Our crews strip rust, paint and weld slag from steelwork in shipyards and on bridges.
We need a hand-held pneumatic needle scaler for them, to be used with both hands.

1. Volume: 4,000 tools a year.
2. Work: the needles must follow weld beads and rivet heads, and clean a strip at least 22 mm wide. With the tool pressed on the work, they must reach at least 60 mm beyond the body, to get into corners.
3. Speed: at least 3,000 blows a minute from a 6 bar line.
4. Air: no more than 0.3 m3 of free air a minute, which is what our portable compressors can spare for each tool.
5. Mass: no more than 3.2 kg without the hose.
6. Size: the complete tool, with needles and hose plug fitted, must lie in our carrying case, 400 x 200 x 65 mm inside.
7. Control: the tool runs only while the hand squeezes. It must stop on release, even if a spring in the control has broken.
8. Effort: no more than 50 N of squeeze to start it and keep it running. The control must bear a firm grip of 150 N without bending.
9. Exhaust: the air must not blow on either hand.
10. Hoses: ours end in 20 series quick couplings. The plug that fits them has an R1/4 male thread.
11. Upkeep: needles are changed on site with no more than two hand tools.
12. Surroundings: outdoors, in rain and rust dust. Daily care is a few drops of oil in the air inlet.

---

**What the brief fixes**

The case sets the layout, the air limit sets the hammer's size, and the demand for a safe stop sets the kind of valve. The loads are 6 bar inside, a 150 N grip on the control, and the hammer's own blows several thousand times a minute.

**Fitting a hammer and a handle into 400 x 200 mm**

The hammer, needle pack and nose make a body 235 mm long, and the needles stand 68 mm beyond it. A handle needs about 120 mm, and the inlet bushing and plug add 44 mm. In line behind the barrel, that makes 467 mm: too long. Square to the barrel, the handle makes the tool at least 33 + 20 + 120 + 44 = 217 mm high: too high. Raked at 45 degrees, it gives 354 mm by 180 mm, and the barrel is 58 mm wide. The front hand holds the barrel.

**A piston that is its own valve**

A separate valve would need live passages to both ends of the cylinder. I let the piston do the switching, so one ring groove round the cylinder feeds everything.

The piston has a 24 mm head and a 20 mm shank. Air always presses on the ring between them, 138 mm2, and drives the piston back with 0.6 x 138 = 83 N. After 11 mm, cross ports in the shank leave the narrow bore and fill the space behind the head. That face is 452 mm2, so 271 N now pushes forward against 83 N. The ports open to the exhaust 5 mm before the blow. I estimate 1.8 J a blow and 3,550 to 4,050 blows a minute, both still to be tested.

Air use limits the head and the piston's 8 mm bore. When the ports close, the rear space and the hollow piston hold 7.8 cm3, with ports and thread relief. At 7 bar absolute and 4,800 blows, which very hard work may bring, that is at most 0.26 m3 a minute. A 30 mm head would bring the same sum to 0.34. A 10 mm bore would hold 1.5 cm3 more and bring it to 0.31, just over the limit.

The piston needs a hard, ground bore, which the aluminium housing can't give. It runs in a case-hardened 16MnCr5 cylinder with 0.03 mm of play. The rear bolt draws the cylinder's shoulder against the housing, through a hard washer.

**Spreading the blow over 23 needles**

The needles are 3 mm thick and form a bundle 25 mm across. The outer ring's centres lie 11 mm from the axis, beyond the edge of the 20 mm shank, so the piston can't strike them squarely. A 34 mm anvil of 42CrMo4 takes the blow and passes it to all the heads. Each needle slides 6 mm on its own in a drilled holder, which lets the bundle follow a bead.

A spring returns holder and anvil. It also has to catch a whole blow when the tool runs off the work. Its force rises from 81 to 146 N over 16 mm: 113.5 x 16 = 1.8 J. As the blow is only an estimate, 8 mm more is left before the spring goes solid, good for another 162 x 8 = 1.3 J. The lock ring carries this spring, and its hardened snout, 26 mm inside, keeps the needles off the spring and the soft nose.

**Sending the exhaust forward**

Two 6 mm holes let the air out into a waist round the cylinder. Two flats lead it forward under the nose guide, through 49 mm2, and out among the needles, where it also clears the dust.

**A throttle that air closes**

A balanced spool would stay open if its spring broke. I use a poppet whose stem passes out through a seal. Open, the air pushes the 7 mm stem outward with 0.6 x 38 = 23 N, against an estimated 6 N of seal drag. The spring adds 8 to 16 N.

To open it, the hand overcomes 34 N of air on the seat, 8 N of spring and about 6 N of drag. With guide friction I allow 60 N at the stem. A lever pivoted at the handle's foot, with its tip 88 mm from the pivot, pushes the stem about 30 mm from the pivot.

The lever's flanges land on the handle after 7.4 mm of valve lift, with 0.8 mm of stem travel left. A hard grip therefore goes into the handle and not the valve. Landed, the lever is a beam of 78 mm: 150 N at mid-span gives 150 x 78 / 4 / 43 mm3 = 68 MPa, and 304 stainless yields at about 230.

**Castings with a bent air passage**

Air must run from the valve in the handle to the ring groove in the barrel. Drilled through the foot on that line, an 8 mm hole would cut into the lever's pin hole. A sand core forms the passage instead, together with the barrel. Housing and nose guide are gravity die castings in A356, heat-treated to T6. At 4,000 a year the die is worth having, and it takes a sand core, which high-pressure casting would not. The outside has 2.5 degrees of draft from a parting on the plane of symmetry, and the fitting ends carry stock for machining.

The nose guide is separate, so that a spanner can reach the lock ring. It is slit and clamps on the cylinder with one M8 screw; a tongue on the housing keys it.

**Making the rest**

- Cylinder and piston are turned, drilled, case-hardened and ground. They need reliefs for the wheel, and the cylinder's threads stay soft.
- Anvil and needle holder are turned from 42CrMo4 and hardened. The holder keeps 0.5 mm or more between its countersinks.
- Needles are headed from C45 wire and hardened.
- Lock ring, rear bolt, valve cap, bush, stem and inlet bushing are turned from bar.
- The lever is laser-cut from 2 mm sheet and bent, with an inside radius of 2 mm.
- The washer is laser-cut, and the springs are coiled.
- Rear bolt, washer and valve cap are sent out for zinc-flake coating; the clamp screw and nut are bought with it.
- O-rings, spring pins, clamp screw, nut and air plug are bought.

**Order of assembly**

1. Press in the valve bush. Add stem with O-rings, spring and cap.
2. Hold the lever over its lug and drive in the pin.
3. Fit lock pin and O-rings to the cylinder, and push it in from the front.
4. Insert the oiled piston from the rear, then washer and rear bolt with threadlocker.
5. From the front, insert anvil, loaded needle holder, return spring and lock ring.
6. Slide on the nose guide and clamp it.
7. Screw in bushing and plug. Test for leaks and run.

**Check against the brief**

1. Volume: the processes suit 4,000 a year. Met; not costed.
2. Strip and reach: 25 mm and 68 mm. Met. Following: the 6 mm slide takes beads up to that height, and the crown of a 20 mm rivet, which falls about 4 mm under the outer needles. Its head stands 13 mm high, so cleaning round the foot is still to be tried.
3. Speed: 3,550 blows a minute or more expected. To be tested. On very hard work it may reach 4,800.
4. Air: at most 0.26 m3 a minute by the sum above, at 4,800 blows and before leakage. Speed and air use are still to be tested.
5. Mass: 2.9 kg. Met.
6. Size: 354 x 180 x 58 mm, or 360 mm long with the needles slid forward. Met.
7. Stop on release: air alone closes the valve. Met by calculation; to be confirmed with the spring removed.
8. Effort: with the grip centred halfway along the lever, 60 x 30.5 / 44 = 42 N. Met by calculation. The 150 N grip: met, at 68 MPa.
9. Exhaust: it leaves at the nose mouth, ahead of both hands. Met, as long as the nose guide is clamped up against the housing, since the exhaust crosses that joint.
10. Hoses: the bushing's G1/4 thread takes the plug. Met.
11. Needle change: a 6 mm key and a 32 mm spanner. Met.
12. Surroundings: aluminium, stainless and chrome outside, but the blackened steel pieces rely on oil. Oil from the inlet never reaches the rear bolt's head and washer, the valve cap's head, the clamp screw and nut or the lever pin, so the pin is stainless and the others are zinc-flake coated. The coat changes the clamp screw's friction, so its tightening torque of 12 Nm must still be checked. To be tested.

The weak spots still open:

- The valve spring is only 1.3 mm from solid at full lift, and has little reserve against fatigue. Its life must be worked out before release, and the spring and its chamber lengthened if it falls short.
- The clamp has no washers, and only 1.8 mm of metal lies between its recess corners and the bore. The stress there at full clamping force has to be calculated; if it is too high, the recesses must be shallower and the screw longer.
- The lever's small heels yield if it is prised outward with about 100 N. They need more depth, unless the buyer can rule out such a pull; I have yet to ask.
- The valve bush is sealed by its press fit alone. If the leak test shows air passing it with the lever released, it must be pressed in with a sealing retaining compound, as its 1 mm wall at the seat has no room for an O-ring groove.

design.py (build123d, millimetres) builds the pieces and their assembly, and ends with product, the parts list, where each made piece names the folder of its shop programs. Its other words: bodies: what moves as one, the first standing still; joins: how the copies of a body hold; joints: a tree, each at 0 in the pose drawn; holds_by: the pair that keeps a setting, or hand, or load; stops: copies that meet at the end of a range; followers: pushed along until they touch; springs: their two ends; order: each copy with the way it comes from, and how far; show: about six seconds of the product at work; stands: false if it is held, hung or bolted down; yearly: how many are made in a year; spec: the ratings, loads, sizes and flows of such a product; tolerances: datums, sizes and fits that matter, by piece.

FILE: design.py
"""Pistol-grip pneumatic needle scaler, lying on its side: x runs back along the barrel from the seam, y toward its top."""
import functools
import math
from bisect import bisect
from itertools import accumulate

from build123d import *


# Outer form. A row is a section: its two ends (x, y) on the parting, its half width, and its fullness at each end.
DRAFT = 2.5
HALF_WIDTH, TOP, KEEL = 29, 33, -37
MOUTH_X, TAIL_X, CAST_STOCK = -80, 146, 3
SEAM, BARREL_WAIST, HANDLE_WAIST = (HALF_WIDTH, 3.4, 2.5), -1, -7
NOSE_ROWS = [
    (MOUTH_X - CAST_STOCK, -15, MOUTH_X - CAST_STOCK, 16, 15.5, 3.2, 4),
    (-71, -20.5, -71, 22.5, 20, 2.9, 3.2),
    (-57, -25.5, -57, 28.5, 24.5, 2.5, 2.7),
    (-40, -29.5, -45, 30.5, 27, 2.3, 2.5),
    (-27, -31, -38, 31.5, 28, 2.3, 2.5),
    (-23.5, -31.5, -36, 31.7, 28.2, 2.3, 2.5),
    (-21, KEEL, -34, 31.9, 28.3, 3.4, 2.5),
    (-18, KEEL, -29, 32.3, 28.6, 3.4, 2.5),
    (-8, KEEL, -11, TOP, *SEAM),
    (CAST_STOCK, KEEL, CAST_STOCK, TOP, *SEAM),
]
BARREL_ROWS = [
    (-24, KEEL, -24, TOP, *SEAM),
    (15, KEEL, 15, TOP, *SEAM),
    (55, -36.5, 55, 32, HALF_WIDTH, 3.2, 2.5),
    (85, -31, 85, 30, 28, 2.8, 2.5),
    (108, -24.5, 108, 28, 26.5, 2.6, 2.5),
    (124, -18.5, 124, 23.5, 24.5, 2.4, 2.4),
    (135, -13.5, 135, 17, 22.5, 2.3, 2.3),
    (143, -9, 143, 10, 19.5, 2.2, 2.2),
]
NECK_X, NECK_D, TAIL_D = 100, 46, 42
PANEL_DEPTH, BARREL_PANEL_DRAFT, HANDLE_PANEL_DRAFT = 1.2, 35, 20
BARREL_PANEL, BARREL_PANEL_AT, PANEL_SLANT, PANEL_RADII = (86, 18.5), (61.5, 0), 15, (4.5, 22)

# Handle, in its own frame: u runs out of its foot along the inlet, v toward its back.
RAKE, FOOT, HANDLE_FRONT, ROOT_R, FOOT_EDGE = 45, (171.5, -112), -27, 8, 2
HANDLE_ROWS = [
    (-FOOT_EDGE, HANDLE_FRONT, -FOOT_EDGE, 14, 14.5, 4.5, 3),
    (-20, HANDLE_FRONT, -20, 12, 14, 4.5, 3),
    (-45, HANDLE_FRONT, -45, 10.5, 14, 4.5, 2.8),
    (-72, HANDLE_FRONT, -63, 10.5, 14, 4.5, 2.8),
    (-97, HANDLE_FRONT, -78, 11, 14, 4.5, 2.8),
    (-117, HANDLE_FRONT, -90, 15, 14, 4.5, 2.8),
    (-130, HANDLE_FRONT, -95, 24, 14.5, 4.5, 2.8),
    (-143, -28, -94, 35, 15, 4.5, 2.7),
    (-158, -25, -96, 50, 14, 4, 2.6),
]
HANDLE_PANEL, HANDLE_PANEL_AT = (41, 18.5, 4), (-67.5, -8.5)
NUMBER_PAD, NUMBER_PAD_AT = (25, 6, 1.5), (-62, -11.5)
SCOOP_R, SCOOP_AT, SCOOP_CORNER_R, LUG_W = 34, (-2, -49.5), 1.5, 15

# Nose clamp
CLAMP_AT, CLAMP_HOLE_D, CLAMP_GRIP, CLAMP_SCREW_L = (-9, -28), 8.4, 28, 35  # tightened to 12 Nm
RECESS_W, RECESS_RISE = 13.6, 2
GROOVE_W, GROOVE_FLOOR, TONGUE_W, TONGUE_L = 11.8, -33, 11, 20
TONGUE_TOP = GROOVE_FLOOR - 0.15  # both faces are milled; the groove's floor backs the tongue against a knock
SLIT_W, SLIT_SAW_D, SLIT_SAW_AT = 2, 63, (-12, -47)
MOUTH_D, MOUTH_L, NOSE_BORE_L = 27.5, 4, 52
CAVITY_D, CAVITY_X, CAVITY_END_D, CAVITY_END_X = 41, -58, 33, -73  # leads the exhaust round the lock ring

# Cylinder; its stations are x in the product
FRONT_D, REAR_D, SEAT_PLAY = 44, 34, 0.04
FRONT_BORE, EXHAUST_BORE, SHANK_BORE, HEAD_BORE = 34, 26, 20, 24
CYLINDER_FROM, ANVIL_STEP, LAND_FROM, SHOULDER, LAND_TO, CYLINDER_TO = -50, 49, 64, 64, 74, 144
FEED_FROM, FEED_TO, FEED_D, FEED_RAMP = 77.5, 92, 39, 8
GALLERY_W, GALLERY_D, PORT_D, FEED_PORTS = 6, 25.5, 4, 3
FLATS, EXHAUST_X, EXHAUST_D = 40, 54, 6
WAIST_D, WAIST_FROM, WAIST_TO, WAIST_R = 39.5, 12, 60, 3
SEAL, SEAL_XS, SEAL_GROOVE_D, SEAL_GROOVE_W = (30, 2), (69, 101), 30.8, 2.7
FRONT_THREAD, REAR_THREAD, PITCH, THREAD_L = 36, 27, 1.5, 12  # five to seven turns engage, as strong as the thin walls that carry them
RELIEF_W, RELIEF, BORE_LEAD_IN = 3, 0.3, 2
LOCK_SEAL, LOCK_SEAL_D, LOCK_SEAL_DEPTH = (33, 1.5), 36.4, 2.5  # its drag keeps the lock ring from working loose
LOCK_PIN_X, LOCK_PIN_L, LOCK_PIN_DEPTH, PIN_D, PIN_BORE = 4, 6, 3, 4, 3
NOTCH_W, NOTCH_L, NOTCH_TOP = 4.4, 7, 27
WASHER_T, WASHER_BORE, WASHER_D = 1, 27.3, 39  # hard, so that the rear bolt keeps its preload
WASHER_RECESS_D, WASHER_RECESS = 39.4, 0.7
LEAD_IN, EDGE = 1, 0.5

# The piston is its own valve. Air ahead of its head drives it back until its ports pass the land and fill the room behind it;
# at the blow they open to the exhaust. That gives about 3,800 blows of 1.8 J a minute at 6 bar.
# Hammer and needles, as they stand at the blow
BLOW_X, STROKE, FOLLOW_THROUGH, FLIGHT = 50, 20, 8, 16
PISTON_L, PISTON_PLAY, PISTON_BORE, PISTON_FLOOR, PISTON_FLOOR_R, PISTON_PORT_Z = 62, 0.03, 8, 6.5, 2, 11  # a wider bore wastes air
SHANK_L = LAND_TO + FOLLOW_THROUGH - BLOW_X
ANVIL_L, ANVIL_PLAY, ANVIL_BOSS_D = 18, 0.06, 22
ANVIL_LEAD_IN = [(0, 6), (0.4, 3), (2, 0)]  # less on the diameter, so far from its shoulder
HOLDER_L, HOLDER_PLAY, HOLDER_RECESS_D, NEEDLE_HOLE_D = 18, 0.25, 28.5, 3.2
SPIGOT_D, SPIGOT_L = 27.2, 4  # centres the return spring clear of the needles
NEEDLE_D, NEEDLE_L, NEEDLE_HEAD_D, NEEDLE_HEAD_H, NEEDLE_CONE, NEEDLE_FLOAT = 3, 180, 4.2, 1.5, 60, 6
NEEDLE_RINGS = [(0, 1), (6.3, 8), (11, 14)]  # radius, count; the needles run parallel
NEEDLE_SPOTS = [(r * math.cos(math.tau * k / n), r * math.sin(math.tau * k / n)) for r, n in NEEDLE_RINGS for k in range(n)]
LOCK_RING_D, LOCK_RING_FLATS, LOCK_RING_FLANGE, LOCK_RING_COLLAR, LOCK_RING_L = 39, 32, 8, 1.5, 16  # tightened dry to 40 Nm
LOCK_RING_PILOT_D = FRONT_BORE - 0.3  # seats the spring in the plain bore
SNOUT_D, SNOUT_L, SNOUT_BORE = 30, 21, 26  # the lock ring's hardened snout guides the needles clear of the soft nose
ANVIL_X = BLOW_X - ANVIL_L
HOLDER_X = ANVIL_X - HOLDER_L
SPRING_X = CYLINDER_FROM + LOCK_RING_L
RETURN_SPRING = dict(wire=2.8, outer=33.2, active_coils=5.5, free_length=68, fitted_length=HOLDER_X - SPRING_X)  # takes up a whole blow within FLIGHT, 8 short of solid

# Rear bolt
BOLT_X, BOLT_HEAD_H, BOLT_EDGE_R = TAIL_X - WASHER_RECESS + WASHER_T, 8.5, 1.5
BOLT_L = BOLT_X - (BLOW_X + PISTON_L + STROKE)
SOCKET, SOCKET_DEPTH, SOCKET_PILOT_D, SOCKET_PILOT_DEPTH = 14.1, 8, 14, 10  # for a 14 mm hexagon key

# Throttle; its stations are v in the handle
VALVE_U, STEM_D, STEM_TIP, STEM_TIP_R = -32.5, 7, -39.5, 3.4  # the stem ends 0.5 short of the open lever, so that the valve always seats
STEM_PLAY, STEM_HOLE_D, CHAMBER_D, STEM_TRAVEL = 0.06, 7.5, 13, 8.2  # more travel than the lever gives it, so that the stem never takes the grip
BUSH_D, BUSH_TIGHT, BUSH_FROM, GUIDE_TO, BUSH_TO = 12, 0.04, -25.5, -13.5, -4  # the press fit seals it
BUSH_LIMITS = [-0.012, 0.006]  # 12 s7 in an H7 bore, so that every bush is tight
THROAT_D, SEAT_D, SEAT_TO, BUSH_PORT_D, BUSH_PORT_V = 7.6, 10, -6, 4, -11  # the seat is sunk to give the spring room
STEM_SEAL, STEM_SEAL_V, STEM_GROOVE_D, STEM_GROOVE_W = (4.2, 1.5), -23, 4.35, 2  # greased and squeezed 12%
SEAT_SEAL, SEAT_SEAL_V, SEAT_GROOVE_D = (4.5, 2), -7.5, 4.8  # stretched into its groove
COLLAR_D, COLLAR_H = 7.5, 1  # keeps the seat O-ring captive, and steadies the stem in the throat as it starts to lift
STEM_NECK_D, STEM_NECK_FROM, POPPET_D, POPPET_TO, STEM_TAIL_D = 4, -18.5, 9.4, -5.5, 7  # the neck leaves the ports open at full lift
CAP_V, CAP_D, CAP_HEAD_H, CAP_BEVEL = 9, 17, 3.5, 1.5
CAP_THREAD, CAP_PITCH, CAP_L = 14, 1, 8  # six turns, ending clear of the inlet holes
CAP_BORE, CAP_FLOOR, CAP_SLOT, CAP_SEAT_D = 10.5, 10, (2, 1.5), 17.5
CAP_SEAL, CAP_SEAL_D, CAP_SEAL_DEPTH = (12.5, 1.5), 15.1, 2
CAP_TAPPED_TO, STEM_END = CAP_V - CAP_L - 1.5 * CAP_PITCH, CAP_FLOOR - STEM_TRAVEL
VALVE_SPRING = dict(wire=0.8, outer=POPPET_D, active_coils=5.5, free_length=23.5, fitted_length=CAP_FLOOR - POPPET_TO)  # soft, so that it lasts at the long lift
THROAT_FROM = GUIDE_TO + (THROAT_D - STEM_D) / 2 / math.tan(math.radians(30))
SEAT_V = SEAT_TO - (SEAT_D - THROAT_D) / 2 / math.tan(math.radians(30))
AIRWAY_V, AIRWAY_DS = -13.5, (8, 13)
BUSH_GALLERY_V, BUSH_GALLERY_D, BUSH_GALLERY_R = -11, 16, 3

# Inlet
BUSHING_HEX, BUSHING_L, BUSHING_TURN, PLUG_TURN = 19, 16.5, 14, 20
INLET_THREAD, INLET_THREAD_L, BUSHING_BORE = 16, 16, 8  # M16 x 1.5
INLET_TAPPED, INLET_DEPTH = INLET_THREAD_L + 1.5 * PITCH, INLET_THREAD_L + 3 * PITCH
INLET_D, INLET_HOLES, INLET_TO = 4.5, [(-1.5, -2.75), (-1.5, 2.75)], VALVE_U + 3  # v, z
INLET_SEAL, INLET_SEAL_D, INLET_SEAL_DEPTH = (13.5, 2), 17, 3
PIPE_D, PIPE_PITCH, PIPE_L, PIPE_TAPPED, PIPE_DRILL, PIPE_DEPTH = 13.157, 1.337, 9, 12.5, 11.8, 15  # G1/4 to ISO 228, sealed with pipe sealant
PLUG_HEX, PLUG_HEX_Z, PLUG_HEX_L, PLUG_BORE = 14, 1.5, 6, 7.5
PLUG_NOSE = [(13, 7), (13, 12.5), (10, 13.5), (10, 15.5), (13, 16.5), (13, 18), (11, 23), (11, 27), (10, 27.5)]  # 20 series quick coupling

# Lever: x runs along it from the pivot, y up from the back of its web
PIVOT, PIVOT_H, PIVOT_HOLE_D, PIVOT_PIN_L = (-4.5, -22.5), 12, 4.3, 20
LEVER_T, LEVER_W, LEVER_BEND_R, LEVER_L, FLANGE_H, LEVER_TIP_L = 2, 20, 2, 88, 7, 11
LEVER_OPEN = 14.6  # degrees to the handle, with its heels on the foot
LEVER_SHUT = -0.9  # its flanges land on the handle near the tip, and take the grip there
EAR = [(-15.5, FLANGE_H, 10), (-2, 16, 5), (6.1, 16.8, 0.8), (6.8, 19.7, 0.8), (10, 19.2, 0.8), (10, 13.4, 1), (5, 9.2, 8), (1, 4.5, 0)]  # x, y, radius


def stem_lift(angle):
    """How far the lever's web pushes the stem's ball end in, at this angle to the handle."""
    turn, ball = math.radians(angle), STEM_D / 2
    return PIVOT[1] + (LEVER_T + ball - PIVOT_H) / math.cos(turn) - (PIVOT[0] - VALVE_U) * math.tan(turn) - ball - STEM_TIP


SWING, LIFT = LEVER_OPEN - LEVER_SHUT, stem_lift(LEVER_SHUT)
UP = (Align.CENTER, Align.CENTER, Align.MIN)
GRIP = Pos(*FOOT) * Rot(0, 0, -RAKE)
BARREL = Location(Plane.YZ)
INLET = GRIP * Location(Plane.YZ)
VALVE = GRIP * Pos(VALVE_U, 0) * Rot(-90, 0, 0)


def between(a, b, share):
    return [p + (q - p) * share for p, q in zip(a, b)]


def evenly(points, count):
    """So many even steps along a chain of points."""
    run = [0, *accumulate(map(math.dist, points, points[1:]))]
    spots = [(bisect(run, s := run[-1] * k / count) - 1, s) for k in range(count)]
    return [*(between(points[i], points[i + 1], (s - run[i]) / (run[i + 1] - run[i])) for i, s in spots), points[-1]]


def section(waist, xa, ya, xb, yb, half, full_a, full_b):
    """An upright outline from a to b, widest at y = waist. Fullness 2 is an ellipse, 4 a rounded box; both halves lean in from the parting by the draft."""
    mid, up, lean = Vector(between((xa, ya), (xb, yb), (waist - ya) / (yb - ya))), Vector(0, 0, 1), math.tan(math.radians(DRAFT))
    quarters, ways = [], []
    for reach, full in ((Vector(xa, ya) - mid, full_a), (Vector(xb, yb) - mid, full_b)):
        slant = reach.normalized() * lean
        turns = [(math.cos(k * math.pi / 400) ** (2 / full), half * math.sin(k * math.pi / 400) ** (2 / full)) for k in range(201)]
        quarters.append([Vector(p) for p in evenly([tuple(mid + (reach - slant * z) * out + up * z) for out, z in turns], 6)])
        ways.append((up - slant) * (quarters[-1][1] - quarters[-1][0]).length)
    upper = Edge.make_spline(quarters[0] + quarters[1][-2::-1], [ways[0], -ways[1]], parameters=list(range(13)), scale=False)
    return Wire([upper, upper.mirror(Plane.XY)])


def flowing(rows, waist, count):
    """A smooth body through rows, their corners eased, lofted in so many even steps."""
    for _ in range(4):
        rows = [rows[0], *(between(a, b, share) for a, b in zip(rows, rows[1:]) for share in (0.25, 0.75)), rows[-1]]
    return Solid.make_loft([section(waist, *row) for row in evenly(rows, count)])


def turned(profile):
    """A round body about z from its outside (diameter, z), closed on the axis at both ends."""
    with BuildPart() as body:
        with BuildSketch(Plane.XZ):
            Polygon((0, profile[0][1]), *((d / 2, z) for d, z in profile), (0, profile[-1][1]), align=None)
        revolve(axis=Axis.Z)
    return body.part


def rod(d, start, end):
    return turned([(d, start), (d, end)])


def lead_in(d, mouth, length):
    """The 30 degree cone that eases an O-ring into a bore, up to its mouth."""
    return [(d, mouth - length), (d + 2 * length * math.tan(math.radians(30)), mouth)]


def ring(bore, d, start, end):
    with BuildPart() as tube:
        with BuildSketch(Plane.XY.offset(start)):
            Circle(d / 2)
            Circle(bore / 2, mode=Mode.SUBTRACT)
        extrude(amount=end - start)
    return tube.part


def hexagon_bevel(flats, face, way):
    """The 30 degree cone that takes the corners off a hexagon, from its face inward."""
    return [(flats * 0.97, face), (flats * 1.16, face + way * flats * 0.055)]


def hexagon(flats, start, end, both=True):
    with BuildPart() as bar:
        with BuildSketch(Plane.XY.offset(start)):
            RegularPolygon(flats / 2, 6, major_radius=False)
        extrude(amount=end - start)
        low = hexagon_bevel(flats, start, 1) if both else [(2 * flats, start)]
        add(turned(low + hexagon_bevel(flats, end, -1)[::-1]), mode=Mode.INTERSECT)
    return bar.part


def sunk(outline, body, height, draft):
    """The hollows of a panel on both sides of a body so high, their floors following its surface."""
    floor = height - 4
    outline = offset(outline, -3 * math.tan(math.radians(draft)))
    hollow = extrude(Pos(0, 0, floor) * outline, 4.5, dir=(0, 0, 1), taper=-draft) - Pos(0, 0, -PANEL_DEPTH) * body
    return [hollow, hollow.mirror(Plane.XY)]


@functools.cache
def housing_form():
    """The housing's outside as cast, with stock at its three ends."""
    barrel, handle = flowing(BARREL_ROWS, BARREL_WAIST, 20), flowing(HANDLE_ROWS, HANDLE_WAIST, 24)
    _, front, _, back, half, *full = HANDLE_ROWS[0]
    foot = Solid.make_loft([section(HANDLE_WAIST, u, front + less, u, back - less, half - less, *full) for u, less in ((-FOOT_EDGE, 0), (0, 1), (CAST_STOCK / 2, 3))])
    with BuildSketch() as barrel_panel:
        x, y, slant = BARREL_PANEL[0] / 2, BARREL_PANEL[1] / 2, PANEL_SLANT / 2
        with BuildLine():
            FilletPolyline((-x - slant, y), (-x + slant, -y), (x + slant, -y), (x - slant, y), radius=PANEL_RADII * 2, close=True)
        make_face()
    with BuildSketch() as handle_panel:
        with Locations(HANDLE_PANEL_AT):
            RectangleRounded(*HANDLE_PANEL)
        with Locations(NUMBER_PAD_AT):
            RectangleRounded(*NUMBER_PAD, mode=Mode.SUBTRACT)
    panels = sunk(Pos(*BARREL_PANEL_AT) * barrel_panel.sketch, barrel, HALF_WIDTH, BARREL_PANEL_DRAFT)
    panels += [GRIP * hollow for hollow in sunk(handle_panel.sketch, handle, half, HANDLE_PANEL_DRAFT)]
    flare = HALF_WIDTH * math.tan(math.radians(2 * DRAFT))
    scoop = turned([(2 * SCOOP_R, LUG_W / 2), (2 * (SCOOP_R + flare), LUG_W / 2 + HALF_WIDTH)])
    scoop = GRIP * Pos(*SCOOP_AT) * fillet(scoop.edges().sort_by(Axis.Z)[0], SCOOP_CORNER_R)
    with BuildPart() as form:
        add(barrel)
        add(BARREL * turned([(NECK_D, NECK_X), (TAIL_D, TAIL_X), (TAIL_D, TAIL_X + CAST_STOCK)]))
        add(GRIP * handle)
        fillet(form.edges(Select.NEW).filter_by(lambda edge: abs((edge @ 0.5).Z) > 1), ROOT_R)
        add(GRIP * foot)
        add([*panels, scoop, scoop.mirror(Plane.XY)], mode=Mode.SUBTRACT)
    return form.part


def airway():
    """The cored passage from a gallery round the valve bush to a ring groove round the cylinder; O-rings slide over the groove's ramps"""
    start, mouth = (GRIP * Pos(VALVE_U, AIRWAY_V)).position, Vector((FEED_FROM + FEED_TO) / 2, -FEED_D / 2)
    small, large = AIRWAY_DS
    with BuildPart() as passage:
        add(BARREL * turned([(FEED_D - 10, FEED_FROM - FEED_RAMP), (FEED_D, FEED_FROM), (FEED_D, FEED_TO), (FEED_D - 10, FEED_TO + FEED_RAMP)]))
        add(Location(Plane(start, z_dir=mouth - start)) * turned([(small / 2, -5), (small, -2), (large, (mouth - start).length + large)]))
        with Locations(VALVE * Pos(0, 0, BUSH_GALLERY_V)):
            Torus(BUSH_GALLERY_D / 2 - BUSH_GALLERY_R, BUSH_GALLERY_R)
    return passage.part


def make_housing():
    form, passage = housing_form(), airway()
    with BuildPart() as housing:
        add(form)
        # The three ends are faced; the tongue is left standing to key the nose guide
        with BuildPart(mode=Mode.SUBTRACT):
            Box(40, 100, 100, align=(Align.MAX, Align.CENTER, Align.CENTER))
            with Locations((0, TONGUE_TOP)):
                Box(TONGUE_L, 30, TONGUE_W, align=(Align.MAX, Align.MAX, Align.CENTER), mode=Mode.SUBTRACT)
        add([BARREL * rod(50, TAIL_X, TAIL_X + 5), INLET * rod(70, 0, 5)], mode=Mode.SUBTRACT)
        # Cylinder seats, washer recess, and the notch for the lock pin
        recess = TAIL_X - WASHER_RECESS
        add(BARREL * turned([(FRONT_D, -1), (FRONT_D, SHOULDER), (REAR_D + 1.15 * LEAD_IN, SHOULDER), (REAR_D, SHOULDER + LEAD_IN),
                             (REAR_D, recess), (WASHER_RECESS_D, recess), (WASHER_RECESS_D, TAIL_X + 1)]), mode=Mode.SUBTRACT)
        with BuildSketch(Plane.YZ):
            SlotOverall(2 * NOTCH_TOP, NOTCH_W)
            Rectangle(NOTCH_TOP, NOTCH_W, align=(Align.MAX, Align.CENTER), mode=Mode.SUBTRACT)
        extrude(amount=NOTCH_L, mode=Mode.SUBTRACT)
        # Air path: inlet, bores for the valve's bush and cap, airway
        add(passage, mode=Mode.SUBTRACT)
        tapped, gland = INLET_THREAD - PITCH, CAP_V - CAP_SEAL_DEPTH
        add(INLET * turned([(tapped, -INLET_DEPTH), (tapped, -INLET_TAPPED), (INLET_THREAD, -INLET_TAPPED), (INLET_THREAD, -INLET_SEAL_DEPTH),
                            (INLET_SEAL_D, -INLET_SEAL_DEPTH), *lead_in(INLET_SEAL_D, 0, LEAD_IN), (INLET_SEAL_D, 1)]), mode=Mode.SUBTRACT)
        add([INLET * Pos(*at) * rod(INLET_D, INLET_TO, 0) for at in INLET_HOLES], mode=Mode.SUBTRACT)
        add(VALVE * turned([(STEM_HOLE_D, HANDLE_FRONT - 1), (STEM_HOLE_D, BUSH_FROM), (BUSH_D, BUSH_FROM), (BUSH_D, BUSH_TO),
                            (CHAMBER_D, BUSH_TO), (CHAMBER_D, CAP_TAPPED_TO), (CAP_THREAD, CAP_TAPPED_TO),
                            (CAP_THREAD, gland), (CAP_SEAL_D, gland), *lead_in(CAP_SEAL_D, CAP_V, EDGE), (CAP_SEAT_D, CAP_V), (CAP_SEAT_D, CAP_V + 10)]), mode=Mode.SUBTRACT)
        with Locations(GRIP * Pos(*PIVOT)):
            Cylinder(PIN_D / 2, 2 * LUG_W, mode=Mode.SUBTRACT)
    return housing.part

NOSE_CAVITY = [(MOUTH_D, MOUTH_X - 5), (MOUTH_D, MOUTH_X + MOUTH_L), (CAVITY_END_D, CAVITY_END_X), (CAVITY_D, CAVITY_X), (CAVITY_D, -NOSE_BORE_L)]


@functools.cache
def nose_form():
    """The nose guide's outside as cast, with stock at both ends."""
    return flowing(NOSE_ROWS, BARREL_WAIST, 40)

def make_nose_guide():
    form = nose_form()
    with BuildPart() as nose:
        add(form)
        add([BARREL * rod(100, MOUTH_X - 5, MOUTH_X), BARREL * rod(100, 0, 5)], mode=Mode.SUBTRACT)
        add(BARREL * turned([*NOSE_CAVITY, (FRONT_D, -NOSE_BORE_L), (FRONT_D, 1)]), mode=Mode.SUBTRACT)
        # Groove for the tongue, the slit that the screw closes, and recesses for its head and nut
        with Locations((0, GROOVE_FLOOR)):
            Box(3 * TONGUE_L, 10, GROOVE_W, align=(Align.CENTER, Align.MAX, Align.CENTER), mode=Mode.SUBTRACT)
        with BuildSketch():
            SlotCenterPoint((0, SLIT_SAW_AT[1]), SLIT_SAW_AT, SLIT_SAW_D)
        extrude(amount=SLIT_W / 2, both=True, mode=Mode.SUBTRACT)
        with BuildSketch(Plane.XY.offset(CLAMP_GRIP / 2)):
            with Locations(CLAMP_AT):
                SlotCenterPoint((0, -RECESS_W), (0, RECESS_RISE), RECESS_W)
        recess = extrude(amount=HALF_WIDTH, mode=Mode.PRIVATE)
        add([recess, recess.mirror(Plane.XY)], mode=Mode.SUBTRACT)
        with Locations(CLAMP_AT):
            Cylinder(CLAMP_HOLE_D / 2, 2 * HALF_WIDTH, mode=Mode.SUBTRACT)
    return nose.part


def bevelled(d, end, size, stock):
    """The chamfer at an end of a diameter, size signed toward the middle; stock for grinding lengthens it."""
    return [(d - 2 * abs(size), end), (d + 2 * stock, end + size + math.copysign(stock, size))][::1 if size > 0 else -1]


def undercut(d, start, end, radius=None):
    """A groove with round corners; without a radius, a round-bottomed relief for the grinding wheel."""
    with BuildPart() as groove:
        add(ring(d, d + 10, start, end))
        fillet(groove.edges().filter_by(GeomType.CIRCLE).sort_by(SortBy.RADIUS)[:2], radius or 0.48 * (end - start))
    return groove.part


def cylinder_outside(stock=0):
    front, rear = FRONT_D - SEAT_PLAY, REAR_D - SEAT_PLAY
    return [*bevelled(front, CYLINDER_FROM, LEAD_IN, stock), *bevelled(front, SHOULDER, -EDGE, stock), (rear + 2 * stock, SHOULDER), *bevelled(rear, CYLINDER_TO, -LEAD_IN, stock)]


CYLINDER_UNDERCUT = (REAR_D - 2, SHOULDER, SHOULDER + 2)
CYLINDER_GROOVES = [(SEAL_GROOVE_D, x - SEAL_GROOVE_W / 2, x + SEAL_GROOVE_W / 2) for x in SEAL_XS]
FRONT_RELIEFS = [(FRONT_THREAD + 2 * RELIEF, CYLINDER_FROM + THREAD_L, CYLINDER_FROM + THREAD_L + RELIEF_W), (FRONT_BORE + 2 * RELIEF, ANVIL_STEP - RELIEF_W, ANVIL_STEP)]
FRONT_MOUTH = [(d, CYLINDER_FROM - z) for d, z in [*lead_in(LOCK_SEAL_D, 0, LEAD_IN)[::-1], (LOCK_SEAL_D, -LOCK_SEAL_DEPTH)]]
BORE_MOUTH = [(FRONT_THREAD - 1.082 * PITCH, FRONT_RELIEFS[0][2]), (FRONT_BORE, FRONT_RELIEFS[0][2] + BORE_LEAD_IN)]
REAR_RELIEFS = [(REAR_THREAD + 2 * RELIEF, CYLINDER_TO - THREAD_L - RELIEF_W - 1, CYLINDER_TO - THREAD_L - 1), (GALLERY_D, LAND_TO, LAND_TO + GALLERY_W)]


def make_cylinder():
    with BuildPart() as cylinder:
        add(turned(cylinder_outside()))
        add([undercut(*CYLINDER_UNDERCUT), *(ring(d, FRONT_D, a, b) for d, a, b in CYLINDER_GROOVES)], mode=Mode.SUBTRACT)
        bores = [(FRONT_THREAD, CYLINDER_FROM, FRONT_RELIEFS[0][1]), (FRONT_BORE, CYLINDER_FROM, ANVIL_STEP), (EXHAUST_BORE, ANVIL_STEP, LAND_FROM),
                 (SHANK_BORE, LAND_FROM, LAND_TO), (HEAD_BORE, LAND_TO, CYLINDER_TO), (REAR_THREAD, REAR_RELIEFS[0][2], CYLINDER_TO)]
        add([rod(*bore) for bore in bores + FRONT_RELIEFS + REAR_RELIEFS], mode=Mode.SUBTRACT)
        add([turned(FRONT_MOUTH), turned(BORE_MOUTH)], mode=Mode.SUBTRACT)
        # The exhaust spreads round the waist, and the flats lead it forward to the nose
        add(undercut(WAIST_D, WAIST_FROM, WAIST_TO, WAIST_R), mode=Mode.SUBTRACT)
        with Locations((0, 0, CYLINDER_FROM)), PolarLocations(FLATS / 2, 2, 90):
            Box(5, FRONT_D, WAIST_FROM + WAIST_R - CYLINDER_FROM, align=(Align.MIN, Align.CENTER, Align.MIN), mode=Mode.SUBTRACT)
        with Locations((0, 0, EXHAUST_X)):
            Cylinder(EXHAUST_D / 2, FRONT_D, rotation=(90, 0, 0), mode=Mode.SUBTRACT)
        with Locations((0, 0, LAND_TO + GALLERY_W / 2)), PolarLocations(REAR_D / 2, FEED_PORTS, 180):
            Cylinder(PORT_D / 2, REAR_D / 2, rotation=(0, 90, 0), mode=Mode.SUBTRACT)
        with Locations((FRONT_D / 2, 0, LOCK_PIN_X)):
            Cylinder(PIN_D / 2, 2 * LOCK_PIN_DEPTH, rotation=(0, 90, 0), mode=Mode.SUBTRACT)
    return cylinder.part


def piston_outside(stock=0):
    shank, head = SHANK_BORE - PISTON_PLAY, HEAD_BORE - PISTON_PLAY
    return [*bevelled(shank, 0, LEAD_IN, stock), (shank + 2 * stock, SHANK_L), *bevelled(head, SHANK_L, EDGE, stock), *bevelled(head, PISTON_L, -EDGE, stock)]


PISTON_UNDERCUT = (SHANK_BORE - 2, SHANK_L - 2, SHANK_L)


def make_piston():
    with BuildPart() as piston:
        add(turned(piston_outside()))
        add(undercut(*PISTON_UNDERCUT), mode=Mode.SUBTRACT)
        with Locations((0, 0, PISTON_L)):
            Hole(PISTON_BORE / 2, PISTON_L - PISTON_FLOOR)
        fillet(piston.edges(Select.LAST).sort_by(Axis.Z)[0], PISTON_FLOOR_R)
        with Locations((0, 0, PISTON_PORT_Z)), PolarLocations(0, 2, angular_range=180):
            Cylinder(PORT_D / 2, HEAD_BORE, rotation=(0, 90, 0), mode=Mode.SUBTRACT)
    return piston.part


def anvil_outside(stock=0):
    d, step = FRONT_BORE - ANVIL_PLAY, ANVIL_STEP - ANVIL_X
    lead = [(d - less if less else d + 2 * stock, step - back) for less, back in ANVIL_LEAD_IN]
    return [*bevelled(d, 0, EDGE, stock), *lead, (ANVIL_BOSS_D + 2, step), (ANVIL_BOSS_D - 2, ANVIL_L)]


def make_anvil():
    return turned(anvil_outside())


HOLDER_D, HOLDER_FLOOR = FRONT_BORE - HOLDER_PLAY, HOLDER_L - NEEDLE_HEAD_H - NEEDLE_FLOAT


def make_needle_holder():
    with BuildPart() as holder:
        Cylinder(HOLDER_D / 2, HOLDER_L, align=UP)
        chamfer(holder.edges().filter_by(GeomType.CIRCLE), EDGE)
        add(rod(SPIGOT_D, -SPIGOT_L, 0))
        add(rod(HOLDER_RECESS_D, HOLDER_FLOOR, HOLDER_L), mode=Mode.SUBTRACT)
        with Locations((0, 0, HOLDER_FLOOR)), Locations(*NEEDLE_SPOTS):
            CounterSinkHole(NEEDLE_HOLE_D / 2, NEEDLE_HEAD_D / 2, counter_sink_angle=NEEDLE_CONE)
    return holder.part


NEEDLE_TAPER = (NEEDLE_HEAD_D - NEEDLE_D) / 2 / math.tan(math.radians(NEEDLE_CONE / 2))
NEEDLE_OUTSIDE = [(NEEDLE_D, 0), (NEEDLE_D, NEEDLE_L - NEEDLE_HEAD_H - NEEDLE_TAPER), (NEEDLE_HEAD_D, NEEDLE_L - NEEDLE_HEAD_H),
                  (NEEDLE_HEAD_D, NEEDLE_L - 0.3), (NEEDLE_HEAD_D - 0.6, NEEDLE_L)]


def make_needle():
    return turned(NEEDLE_OUTSIDE)


def make_spring(wire, outer, fitted_length, **_):
    return ring(outer - 2 * wire, outer, 0, fitted_length)


def stud(d, pitch, length):
    """A thread under a head at z = 0: its relief, its length and its lead-in."""
    root, relief = d - 1.4 * pitch, 2 * pitch
    return [(root, 0), (root, relief), (d, relief), (d, length - 0.7 * pitch), (root, length)]


LOCK_RING_FRONT = [*bevelled(SNOUT_D, -SNOUT_L, EDGE, 0), (SNOUT_D, -LOCK_RING_FLANGE), *bevelled(LOCK_RING_D, -LOCK_RING_FLANGE, EDGE, 0)]
LOCK_RING_STUD = [*stud(FRONT_THREAD, PITCH, THREAD_L)[:-1], (LOCK_RING_PILOT_D, THREAD_L), (LOCK_RING_PILOT_D, LOCK_RING_L)]
LOCK_RING_INSIDE = [(SNOUT_BORE, -SNOUT_L), *lead_in(SNOUT_BORE, LOCK_RING_L, LEAD_IN)]


def make_lock_ring():
    with BuildPart() as lock_ring:
        add(turned([*LOCK_RING_FRONT, (LOCK_RING_D, 0), *LOCK_RING_STUD]))
        add(turned(LOCK_RING_INSIDE), mode=Mode.SUBTRACT)
        with Locations((0, 0, -LOCK_RING_COLLAR)), PolarLocations(LOCK_RING_FLATS / 2, 2, 90):
            Box(5, LOCK_RING_D, LOCK_RING_FLANGE, align=(Align.MIN, Align.CENTER, Align.MAX), mode=Mode.SUBTRACT)
    return lock_ring.part


def make_rear_bolt():
    with BuildPart() as bolt:
        add(turned([(TAIL_D, -BOLT_HEAD_H), (TAIL_D, 0), *stud(REAR_THREAD, PITCH, BOLT_L)]))
        fillet(bolt.edges().sort_by(Axis.Z)[0], BOLT_EDGE_R)
        add(rod(SOCKET_PILOT_D, -BOLT_HEAD_H, SOCKET_PILOT_DEPTH - BOLT_HEAD_H), mode=Mode.SUBTRACT)
        with BuildSketch(Plane.XY.offset(-BOLT_HEAD_H)):
            RegularPolygon(SOCKET / 2, 6, major_radius=False)
        extrude(amount=SOCKET_DEPTH, mode=Mode.SUBTRACT)
    return bolt.part


def make_rear_washer():
    return ring(WASHER_BORE, WASHER_D, 0, WASHER_T)


BUSH_OUTSIDE = [(BUSH_D - EDGE, BUSH_FROM), (BUSH_D + BUSH_TIGHT, BUSH_FROM + LEAD_IN), (BUSH_D + BUSH_TIGHT, BUSH_TO)]
BUSH_INSIDE = [(STEM_D, BUSH_FROM), (STEM_D, GUIDE_TO), (THROAT_D, THROAT_FROM), (THROAT_D, SEAT_V), (SEAT_D, SEAT_TO), (SEAT_D, BUSH_TO)]


def make_valve_bush():  # the stem's guide, the throat and the seat in one piece
    with BuildPart() as bush:
        add(turned(BUSH_OUTSIDE))
        add(turned(BUSH_INSIDE), mode=Mode.SUBTRACT)
        with Locations((0, 0, BUSH_PORT_V)), PolarLocations(0, 2, angular_range=180):
            Cylinder(BUSH_PORT_D / 2, 2 * BUSH_D, rotation=(0, 90, 0), mode=Mode.SUBTRACT)
    return bush.part


SEAT_GROOVE = (SEAT_GROOVE_D, SEAT_SEAL_V - SEAT_SEAL[1] / 2, SEAT_SEAL_V + SEAT_SEAL[1] / 2)
STEM_GROOVES = [(STEM_GROOVE_D, STEM_SEAL_V - STEM_GROOVE_W / 2, STEM_SEAL_V + STEM_GROOVE_W / 2), (STEM_NECK_D, STEM_NECK_FROM, SEAT_GROOVE[1] - COLLAR_H), SEAT_GROOVE]
STEM_OUTSIDE = [(STEM_D - STEM_PLAY, STEM_TIP), (STEM_D - STEM_PLAY, STEM_NECK_FROM + 1), (COLLAR_D, STEM_NECK_FROM + 1), (COLLAR_D, SEAT_GROOVE[2]), (POPPET_D, SEAT_GROOVE[2]),
                (POPPET_D, POPPET_TO), (STEM_TAIL_D, POPPET_TO), (STEM_TAIL_D, STEM_END - EDGE), (STEM_TAIL_D - 2 * EDGE, STEM_END)]


def make_valve_stem():
    with BuildPart() as stem:
        add(turned(STEM_OUTSIDE))
        fillet(stem.edges().sort_by(Axis.Z)[0], STEM_TIP_R)
        add([ring(d, POPPET_D + 1, a, b) for d, a, b in STEM_GROOVES], mode=Mode.SUBTRACT)
    return stem.part


def make_valve_cap():
    with BuildPart() as cap:
        add(turned([(CAP_D - 3 * CAP_BEVEL, -CAP_HEAD_H), (CAP_D, CAP_BEVEL - CAP_HEAD_H), (CAP_D, 0), *stud(CAP_THREAD, CAP_PITCH, CAP_L)]))
        add(rod(CAP_BORE, CAP_V - CAP_FLOOR, CAP_L), mode=Mode.SUBTRACT)
        with Locations((0, 0, -CAP_HEAD_H)):
            Box(CAP_D, *CAP_SLOT, align=UP, mode=Mode.SUBTRACT)
    return cap.part


def make_inlet_bushing():
    bar = hexagon(BUSHING_HEX, 0, BUSHING_L, both=False)
    with BuildPart() as bushing:
        add(bar)
        add(turned([(d, -z) for d, z in stud(INLET_THREAD, PITCH, INLET_THREAD_L)]))
        Hole(BUSHING_BORE / 2, 2 * BUSHING_L)
        with Locations((0, 0, BUSHING_L)):
            CounterBoreHole(PIPE_DRILL / 2, PIPE_D / 2, PIPE_TAPPED, PIPE_DEPTH)
    return bushing.part


def lever_side():
    """The lever seen from the side: tapered tip, low flange, ear and heel."""
    with BuildSketch() as side:
        with BuildLine():
            FilletPolyline((LEVER_TIP_L - LEVER_L, FLANGE_H), *(p[:2] for p in EAR), radius=[p[2] for p in EAR[:-1]])
            Polyline(EAR[-1][:2], (EAR[-1][0], 0), (-LEVER_L, 0), (-LEVER_L, LEVER_T / 2))
            TangentArc((LEVER_TIP_L - LEVER_L, FLANGE_H), (-LEVER_L, LEVER_T / 2), tangent=(-1, 0))
        make_face()
    return side.sketch


def make_lever():
    half, low = (LEVER_W - LEVER_T) / 2, LEVER_T / 2
    channel = FilletPolyline((0, 25, -half), (0, low, -half), (0, low, half), (0, 25, half), radius=LEVER_BEND_R + low)
    blank = extrude(lever_side(), LEVER_W, both=True)
    middle = [face for edge in channel.edges() for face in (Face.extrude(Pos(20, 0) * edge, (-LEVER_L - 40, 0, 0)) & blank).faces()]
    with BuildPart() as lever:
        thicken(middle, low, both=True)
        with Locations((0, PIVOT_H)):
            Hole(PIVOT_HOLE_D / 2)
    return lever.part


def make_plug():
    nut = hexagon(PLUG_HEX, PLUG_HEX_Z, PLUG_HEX_Z + PLUG_HEX_L)
    with BuildPart() as plug:
        add(turned([(PIPE_D - 1.5, -PIPE_L), (PIPE_D, 0.75 - PIPE_L), (PIPE_D, PLUG_HEX_Z + 1), *PLUG_NOSE]))
        add(nut)
        Hole(PLUG_BORE / 2)
    return plug.part


def make_clamp_screw():  # ISO 4762 M8
    with BuildPart() as screw:
        add(turned([(6.8, -CLAMP_SCREW_L), (8, 0.6 - CLAMP_SCREW_L), (8, 0), (13, 0), (13, 7.2), (11.6, 8)]))
        with BuildSketch(Plane.XY.offset(8)):
            RegularPolygon(3, 6, major_radius=False)
        extrude(amount=-4.4, mode=Mode.SUBTRACT)
    return screw.part


def make_clamp_nut():  # ISO 4032 M8
    with BuildPart() as nut:
        add(hexagon(13, 0, 6.8))
        Hole(4)
    return nut.part


def make_spring_pin(length):
    with BuildPart() as pin:
        add(ring(PIN_BORE, PIN_D, 0, length))
        Box(PIN_D, 0.4, length, align=(Align.MIN, Align.CENTER, Align.MIN), mode=Mode.SUBTRACT)
    return pin.part


def make_o_ring(bore, cord):
    with BuildPart() as o_ring:
        Torus((bore + cord) / 2, cord / 2)
    return o_ring.part


LYING = Pos(0, 0, HALF_WIDTH)


def in_barrel(x, y=0, z=0):
    return LYING * Pos(x, y, z) * BARREL


def in_valve(v):
    return LYING * VALVE * Pos(0, 0, v)


def in_inlet(u):
    return LYING * INLET * Pos(0, 0, u)

if __name__ == "__main__":
    needle, seal, over = make_needle(), make_o_ring(*SEAL), Rot(180, 0, 0)
    assembly = Compound(children=[
        LYING * make_housing(),  # Housing-1
        LYING * make_nose_guide(),  # Nose guide-1
        LYING * Pos(*CLAMP_AT, -CLAMP_GRIP / 2) * over * make_clamp_screw(),  # Clamp screw-1
        LYING * Pos(*CLAMP_AT, CLAMP_GRIP / 2) * Rot(0, 0, 90) * make_clamp_nut(),  # Clamp nut-1
        in_barrel(0) * make_cylinder(),  # Cylinder-1
        LYING * Pos(LOCK_PIN_X, FRONT_D / 2 - LOCK_PIN_DEPTH) * Rot(-90, 0, 0) * make_spring_pin(LOCK_PIN_L),  # Lock pin-1
        *[in_barrel(x) * seal for x in SEAL_XS],  # Cylinder O-ring
        in_barrel(BOLT_X - WASHER_T) * make_rear_washer(),  # Rear washer-1
        in_barrel(BOLT_X) * over * make_rear_bolt(),  # Rear bolt-1
        in_barrel(BLOW_X) * make_piston(),  # Piston-1
        in_barrel(ANVIL_X) * make_anvil(),  # Anvil-1
        in_barrel(HOLDER_X) * make_needle_holder(),  # Needle holder-1
        *[in_barrel(ANVIL_X - NEEDLE_L, y, z) * needle for y, z in NEEDLE_SPOTS],  # Needle
        in_barrel(SPRING_X) * make_spring(**RETURN_SPRING),  # Return spring-1
        in_barrel(CYLINDER_FROM) * make_lock_ring(),  # Lock ring-1
        in_barrel(CYLINDER_FROM + LOCK_SEAL_DEPTH - 1) * make_o_ring(*LOCK_SEAL),  # Lock O-ring-1
        in_valve(0) * make_valve_bush(),  # Valve bush-1
        in_valve(0) * make_valve_stem(),  # Valve stem-1
        in_valve(STEM_SEAL_V) * make_o_ring(*STEM_SEAL),  # Stem O-ring-1
        in_valve(SEAT_SEAL_V) * make_o_ring(*SEAT_SEAL),  # Seat O-ring-1
        in_valve(POPPET_TO) * make_spring(**VALVE_SPRING),  # Valve spring-1
        in_valve(CAP_V - CAP_SEAL_DEPTH / 2) * make_o_ring(*CAP_SEAL),  # Cap O-ring-1
        in_valve(CAP_V) * over * make_valve_cap(),  # Valve cap-1
        LYING * GRIP * Pos(*PIVOT) * Rot(0, 0, LEVER_OPEN) * Pos(0, -PIVOT_H) * make_lever(),  # Lever-1
        LYING * GRIP * Pos(*PIVOT, -PIVOT_PIN_L / 2) * make_spring_pin(PIVOT_PIN_L),  # Lever pin-1
        in_inlet(0) * Rot(0, 0, 90 + BUSHING_TURN) * make_inlet_bushing(),  # Inlet bushing-1
        in_inlet(-INLET_SEAL_DEPTH / 2) * make_o_ring(*INLET_SEAL),  # Inlet O-ring-1
        in_inlet(BUSHING_L) * Rot(0, 0, 90 + PLUG_TURN) * make_plug(),  # Air plug-1
    ])


def made(name, material, finish, *threads):
    return {name: {"folder": name.lower().replace(" ", "_"), "material": material, "finish": finish, "threads": list(threads)}}

def thread(male, d, pitch, start, end, frame=Pos()):
    return {"male": male, "d": d, "pitch": pitch, "from": (frame * Pos(0, 0, start)).position, "to": (frame * Pos(0, 0, end)).position}


FORWARD, BACK, ACROSS = Vector(-1, 0, 0), Vector(1, 0, 0), Vector(0, 0, 1)
OUT_OF_FOOT, OUT_OF_BACK = Plane(INLET).z_dir, Plane(VALVE).z_dir
REAR_CHAMBER = in_barrel(BLOW_X + PISTON_L + STROKE - 2.5).position
NEEDLES = [f"Needle-{k + 1}" for k in range(len(NEEDLE_SPOTS))]
THROWS = [f"throw {k + 1}" for k in range(len(NEEDLE_SPOTS))]
BLOWS = [move for beat in range(6) for move in (
    {"move": {"hammer": 2 - STROKE, **{throw: 0 for throw in THROWS}}, "seconds": 0.4},
    {"move": {"hammer": 0}, "seconds": 0.1},
    {"move": {"hammer": FOLLOW_THROUGH - 1, **{throw: NEEDLE_FLOAT * ((k + beat) % 3) / 2 for k, throw in enumerate(THROWS)}}, "seconds": 0.2})]

product = {
    "name": "Pneumatic needle scaler",
    "yearly": 4000,
    "pieces": {
        # Both castings are sent out for T6 before they are machined
        **made("Housing", "aluminium A356", "polished aluminium", thread(False, INLET_THREAD, PITCH, -INLET_SEAL_DEPTH, -INLET_TAPPED, INLET),
               thread(False, CAP_THREAD, CAP_PITCH, CAP_V - CAP_SEAL_DEPTH, CAP_V - CAP_L, VALVE)),
        **made("Nose guide", "aluminium A356", "polished aluminium"),
        **made("Cylinder", "case-hardening steel 16MnCr5", "steel", thread(False, FRONT_THREAD, PITCH, CYLINDER_FROM + LOCK_SEAL_DEPTH, CYLINDER_FROM + THREAD_L),
               thread(False, REAR_THREAD, PITCH, CYLINDER_TO, CYLINDER_TO - THREAD_L)),
        **made("Piston", "case-hardening steel 16MnCr5", "steel"),
        **made("Anvil", "alloy steel 42CrMo4", "steel"),
        **made("Needle holder", "alloy steel 42CrMo4", "steel"),
        **made("Needle", "steel C45", "blackened steel"),
        **made("Return spring", "spring steel", "blackened steel"),
        **made("Lock ring", "steel C45", "blackened steel", thread(True, FRONT_THREAD, PITCH, 2 * PITCH, THREAD_L)),
        # Rear bolt, rear washer, valve cap, clamp screw and clamp nut are zinc-flake coated, which looks like plain steel
        **made("Rear bolt", "steel C45", "steel", thread(True, REAR_THREAD, PITCH, 2 * PITCH, BOLT_L)),
        **made("Rear washer", "spring steel", "steel"),
        **made("Valve bush", "brass C360", "brass"),
        **made("Valve stem", "stainless steel 303", "stainless steel"),
        **made("Valve spring", "stainless steel 304", "stainless steel"),
        **made("Valve cap", "free-cutting steel 11SMnPb30", "steel", thread(True, CAP_THREAD, CAP_PITCH, 2 * CAP_PITCH, CAP_L)),
        **made("Lever", "stainless steel 304", "polished stainless steel"),
        **made("Inlet bushing", "free-cutting steel 11SMnPb30", "chrome", thread(True, INLET_THREAD, PITCH, -2 * PITCH, -INLET_THREAD_L),
               thread(False, PIPE_D, PIPE_PITCH, BUSHING_L, BUSHING_L - PIPE_L)),
        "Clamp screw": {"bought": f"socket cap screw M8 x {CLAMP_SCREW_L} to ISO 4762, zinc-flake coated, with a locking patch to DIN 267-28", "material": "steel", "finish": "steel",
                        "threads": [thread(True, 8, 1.25, 0, -CLAMP_SCREW_L)]},
        "Clamp nut": {"bought": "ISO4032 M8", "finish": "steel"},
        "Lever pin": {"bought": f"spring pin ISO 13337 {PIN_D} x {PIVOT_PIN_L}, stainless", "material": "stainless steel", "finish": "stainless steel"},
        "Lock pin": {"bought": f"spring pin ISO 13337 {PIN_D} x {LOCK_PIN_L}", "material": "spring steel", "finish": "blackened steel"},
        **{f"{name} O-ring": {"bought": f"ORING {bore}x{cord}", "material": "rubber NBR"}
           for name, (bore, cord) in (("Cylinder", SEAL), ("Lock", LOCK_SEAL), ("Stem", STEM_SEAL), ("Seat", SEAT_SEAL), ("Cap", CAP_SEAL), ("Inlet", INLET_SEAL))},
        "Air plug": {"bought": "quick-coupling plug, 20 series, R1/4 male", "material": "steel", "finish": "chrome", "grams": 25,
                     "threads": [thread(True, PIPE_D, PIPE_PITCH, 0, -PIPE_L)]},
    },
    "bodies": {"frame": ["Housing-1"], "lever": ["Lever-1"], "valve": ["Valve stem-1", "Stem O-ring-1", "Seat O-ring-1"], "piston": ["Piston-1"],
               "anvil": ["Anvil-1"], "holder": ["Needle holder-1"], **{needle.lower(): [needle] for needle in NEEDLES}},
    "joins": [
        ["Nose guide-1", "Cylinder-1", "clamp"], ["Valve bush-1", "Housing-1", "press"],
        ["Lever pin-1", "Housing-1", "press"], ["Lock pin-1", "Cylinder-1", "press"],  # spring pins, drawn as squeezed into their drilled holes
        # Screwed, with a threadlocker that also seals the thread; on the plug it is pipe sealant
        ["Rear bolt-1", "Cylinder-1", "glue"], ["Inlet bushing-1", "Housing-1", "glue"], ["Air plug-1", "Inlet bushing-1", "glue"],
    ],
    "joints": [
        {"name": "squeeze", "type": "hinge", "on": "frame", "moves": "lever", "at": (LYING * GRIP * Pos(*PIVOT)).position, "axis": -ACROSS, "range": [0, SWING], "holds_by": "hand"},  # the valve spring returns it
        {"name": "throttle", "type": "slide", "on": "frame", "moves": "valve", "at": in_valve(STEM_SEAL_V).position, "axis": OUT_OF_BACK, "range": [0, STEM_TRAVEL]},
        {"name": "hammer", "type": "slide", "on": "frame", "moves": "piston", "at": in_barrel(LAND_TO).position, "axis": FORWARD, "range": [-STROKE, FOLLOW_THROUGH], "holds_by": "load"},
        {"name": "blow", "type": "slide", "on": "frame", "moves": "anvil", "at": in_barrel(ANVIL_X).position, "axis": FORWARD, "range": [0, FLIGHT]},
        {"name": "carry", "type": "slide", "on": "frame", "moves": "holder", "at": in_barrel(HOLDER_X).position, "axis": FORWARD, "range": [0, FLIGHT]},
        *[{"name": throw, "type": "slide", "on": "holder", "moves": needle.lower(), "at": in_barrel(HOLDER_X, *spot).position, "axis": FORWARD, "range": [0, NEEDLE_FLOAT], "holds_by": "load"}
          for throw, needle, spot in zip(THROWS, NEEDLES, NEEDLE_SPOTS)],
    ],
    "stops": [
        {"joint": "squeeze", "at": 0, "between": ["Lever-1", "Housing-1"]},
        {"joint": "squeeze", "at": SWING, "between": ["Lever-1", "Housing-1"]},
        {"joint": "throttle", "at": 0, "between": ["Seat O-ring-1", "Valve bush-1"]},
        {"joint": "throttle", "at": STEM_TRAVEL, "between": ["Valve stem-1", "Valve cap-1"]},
        {"joint": "hammer", "at": -STROKE, "between": ["Piston-1", "Rear bolt-1"]},
        {"joint": "hammer", "at": FOLLOW_THROUGH, "between": ["Piston-1", "Cylinder-1"]},
        {"joint": "blow", "at": 0, "between": ["Anvil-1", "Cylinder-1"]},
        *[{"joint": throw, "at": at, "between": [needle, other]} for throw, needle in zip(THROWS, NEEDLES) for at, other in ((0, "Anvil-1"), (NEEDLE_FLOAT, "Needle holder-1"))],
    ],
    "followers": [
        {"joint": "throttle", "between": ["Valve stem-1", "Lever-1"], "toward": -1},
        {"joint": "blow", "between": ["Anvil-1", "Piston-1"], "toward": -1},
        {"joint": "carry", "between": ["Needle holder-1", "Anvil-1"], "toward": -1},
    ],
    "springs": [
        {"copy": "Return spring-1", "from": ["frame", in_barrel(SPRING_X).position], "to": ["holder", in_barrel(HOLDER_X).position]},
        {"copy": "Valve spring-1", "from": ["valve", in_valve(POPPET_TO).position], "to": ["frame", in_valve(CAP_FLOOR).position]},
    ],
    "order": [
        {"put": ["Housing-1"]},
        {"put": ["Valve bush-1"], "from": OUT_OF_BACK, "travel": 40},
        {"group": "valve", "steps": [{"put": ["Valve stem-1"]}, {"put": ["Seat O-ring-1", "Stem O-ring-1"], "from": -OUT_OF_BACK, "travel": 45}]},
        {"put": ["@valve"], "from": OUT_OF_BACK, "travel": 60},
        {"group": "cap", "steps": [{"put": ["Valve cap-1"]}, {"put": ["Cap O-ring-1"], "from": -OUT_OF_BACK, "travel": 15}]},
        *[{"put": [copy], "from": OUT_OF_BACK, "travel": 25} for copy in ("Valve spring-1", "@cap")],
        {"put": ["Lever-1"], "path": [OUT_OF_FOOT * 1 - OUT_OF_BACK * 2, OUT_OF_BACK * -30]},
        {"put": ["Lever pin-1"], "from": ACROSS, "travel": 30},
        {"group": "cylinder", "steps": [{"put": ["Cylinder-1"]}, {"put": ["Lock pin-1"], "from": [0, 1, 0], "travel": 10},
                                        *[{"put": [copy], "from": BACK, "travel": 90} for copy in ("Cylinder O-ring-1", "Cylinder O-ring-2")]]},
        {"put": ["@cylinder"], "from": FORWARD, "travel": 170},
        *[{"put": [copy], "from": BACK, "travel": 100} for copy in ("Piston-1", "Rear washer-1", "Rear bolt-1")],
        {"put": ["Anvil-1"], "from": FORWARD, "travel": 105},
        {"group": "pack", "steps": [{"put": ["Needle holder-1"]}, {"put": NEEDLES, "from": BACK, "travel": NEEDLE_L + 5}]},
        {"put": ["@pack"], "from": FORWARD, "travel": 85},
        {"group": "lock", "steps": [{"put": ["Lock ring-1"]}, {"put": ["Lock O-ring-1"], "from": BACK, "travel": 20}]},
        *[{"put": [copy], "from": FORWARD, "travel": 165} for copy in ("Return spring-1", "@lock", "Nose guide-1")],
        {"put": ["Clamp nut-1"], "from": ACROSS, "travel": 25},
        {"put": ["Clamp screw-1"], "from": -ACROSS, "travel": 55},
        {"group": "inlet", "steps": [{"put": ["Inlet bushing-1"]}, {"put": ["Inlet O-ring-1"], "from": -OUT_OF_FOOT, "travel": 25}]},
        *[{"put": [copy], "from": OUT_OF_FOOT, "travel": 25} for copy in ("@inlet", "Air plug-1")],
    ],
    "show": [{"move": {"squeeze": SWING}, "seconds": 0.8}, *BLOWS, {"move": {"squeeze": 0, "hammer": 0, **{throw: 0 for throw in THROWS}}, "seconds": 0.8}],
    "stands": False,
    "tolerances": {"Valve bush": {"features": [{"at": [(BUSH_D + BUSH_TIGHT) / 2, 0, SEAT_TO], "size": BUSH_LIMITS, "ra": 0.8}]}},
    "spec": {
        "grams": 2900,
        "mates": [["Inlet bushing-1", "G1/4"]],
        "loads": [{"in": "Housing-1", "bar": 6}, {"in": "Cylinder-1", "bar": 6}, {"joint": "squeeze", "newtons": 150}],
        "work": [{"drive": "squeeze", "by": "hand", "out": "throttle", "travel": LIFT, "newtons": 60}],
        "flows": [{"of": "air", "bar": 6, "in": in_inlet(BUSHING_L - PIPE_L - 3).position, "out": REAR_CHAMBER,
                   "open": {"squeeze": SWING, "hammer": -15}, "shut": {"squeeze": 0, "hammer": -15}, "bore": 4},
                  {"of": "air", "bar": 6, "in": REAR_CHAMBER, "out": in_barrel(CAVITY_X - 3, SNOUT_D / 2 + 2).position, "open": {"hammer": 0}, "shut": {"hammer": -15}, "bore": 4}],
    },
}
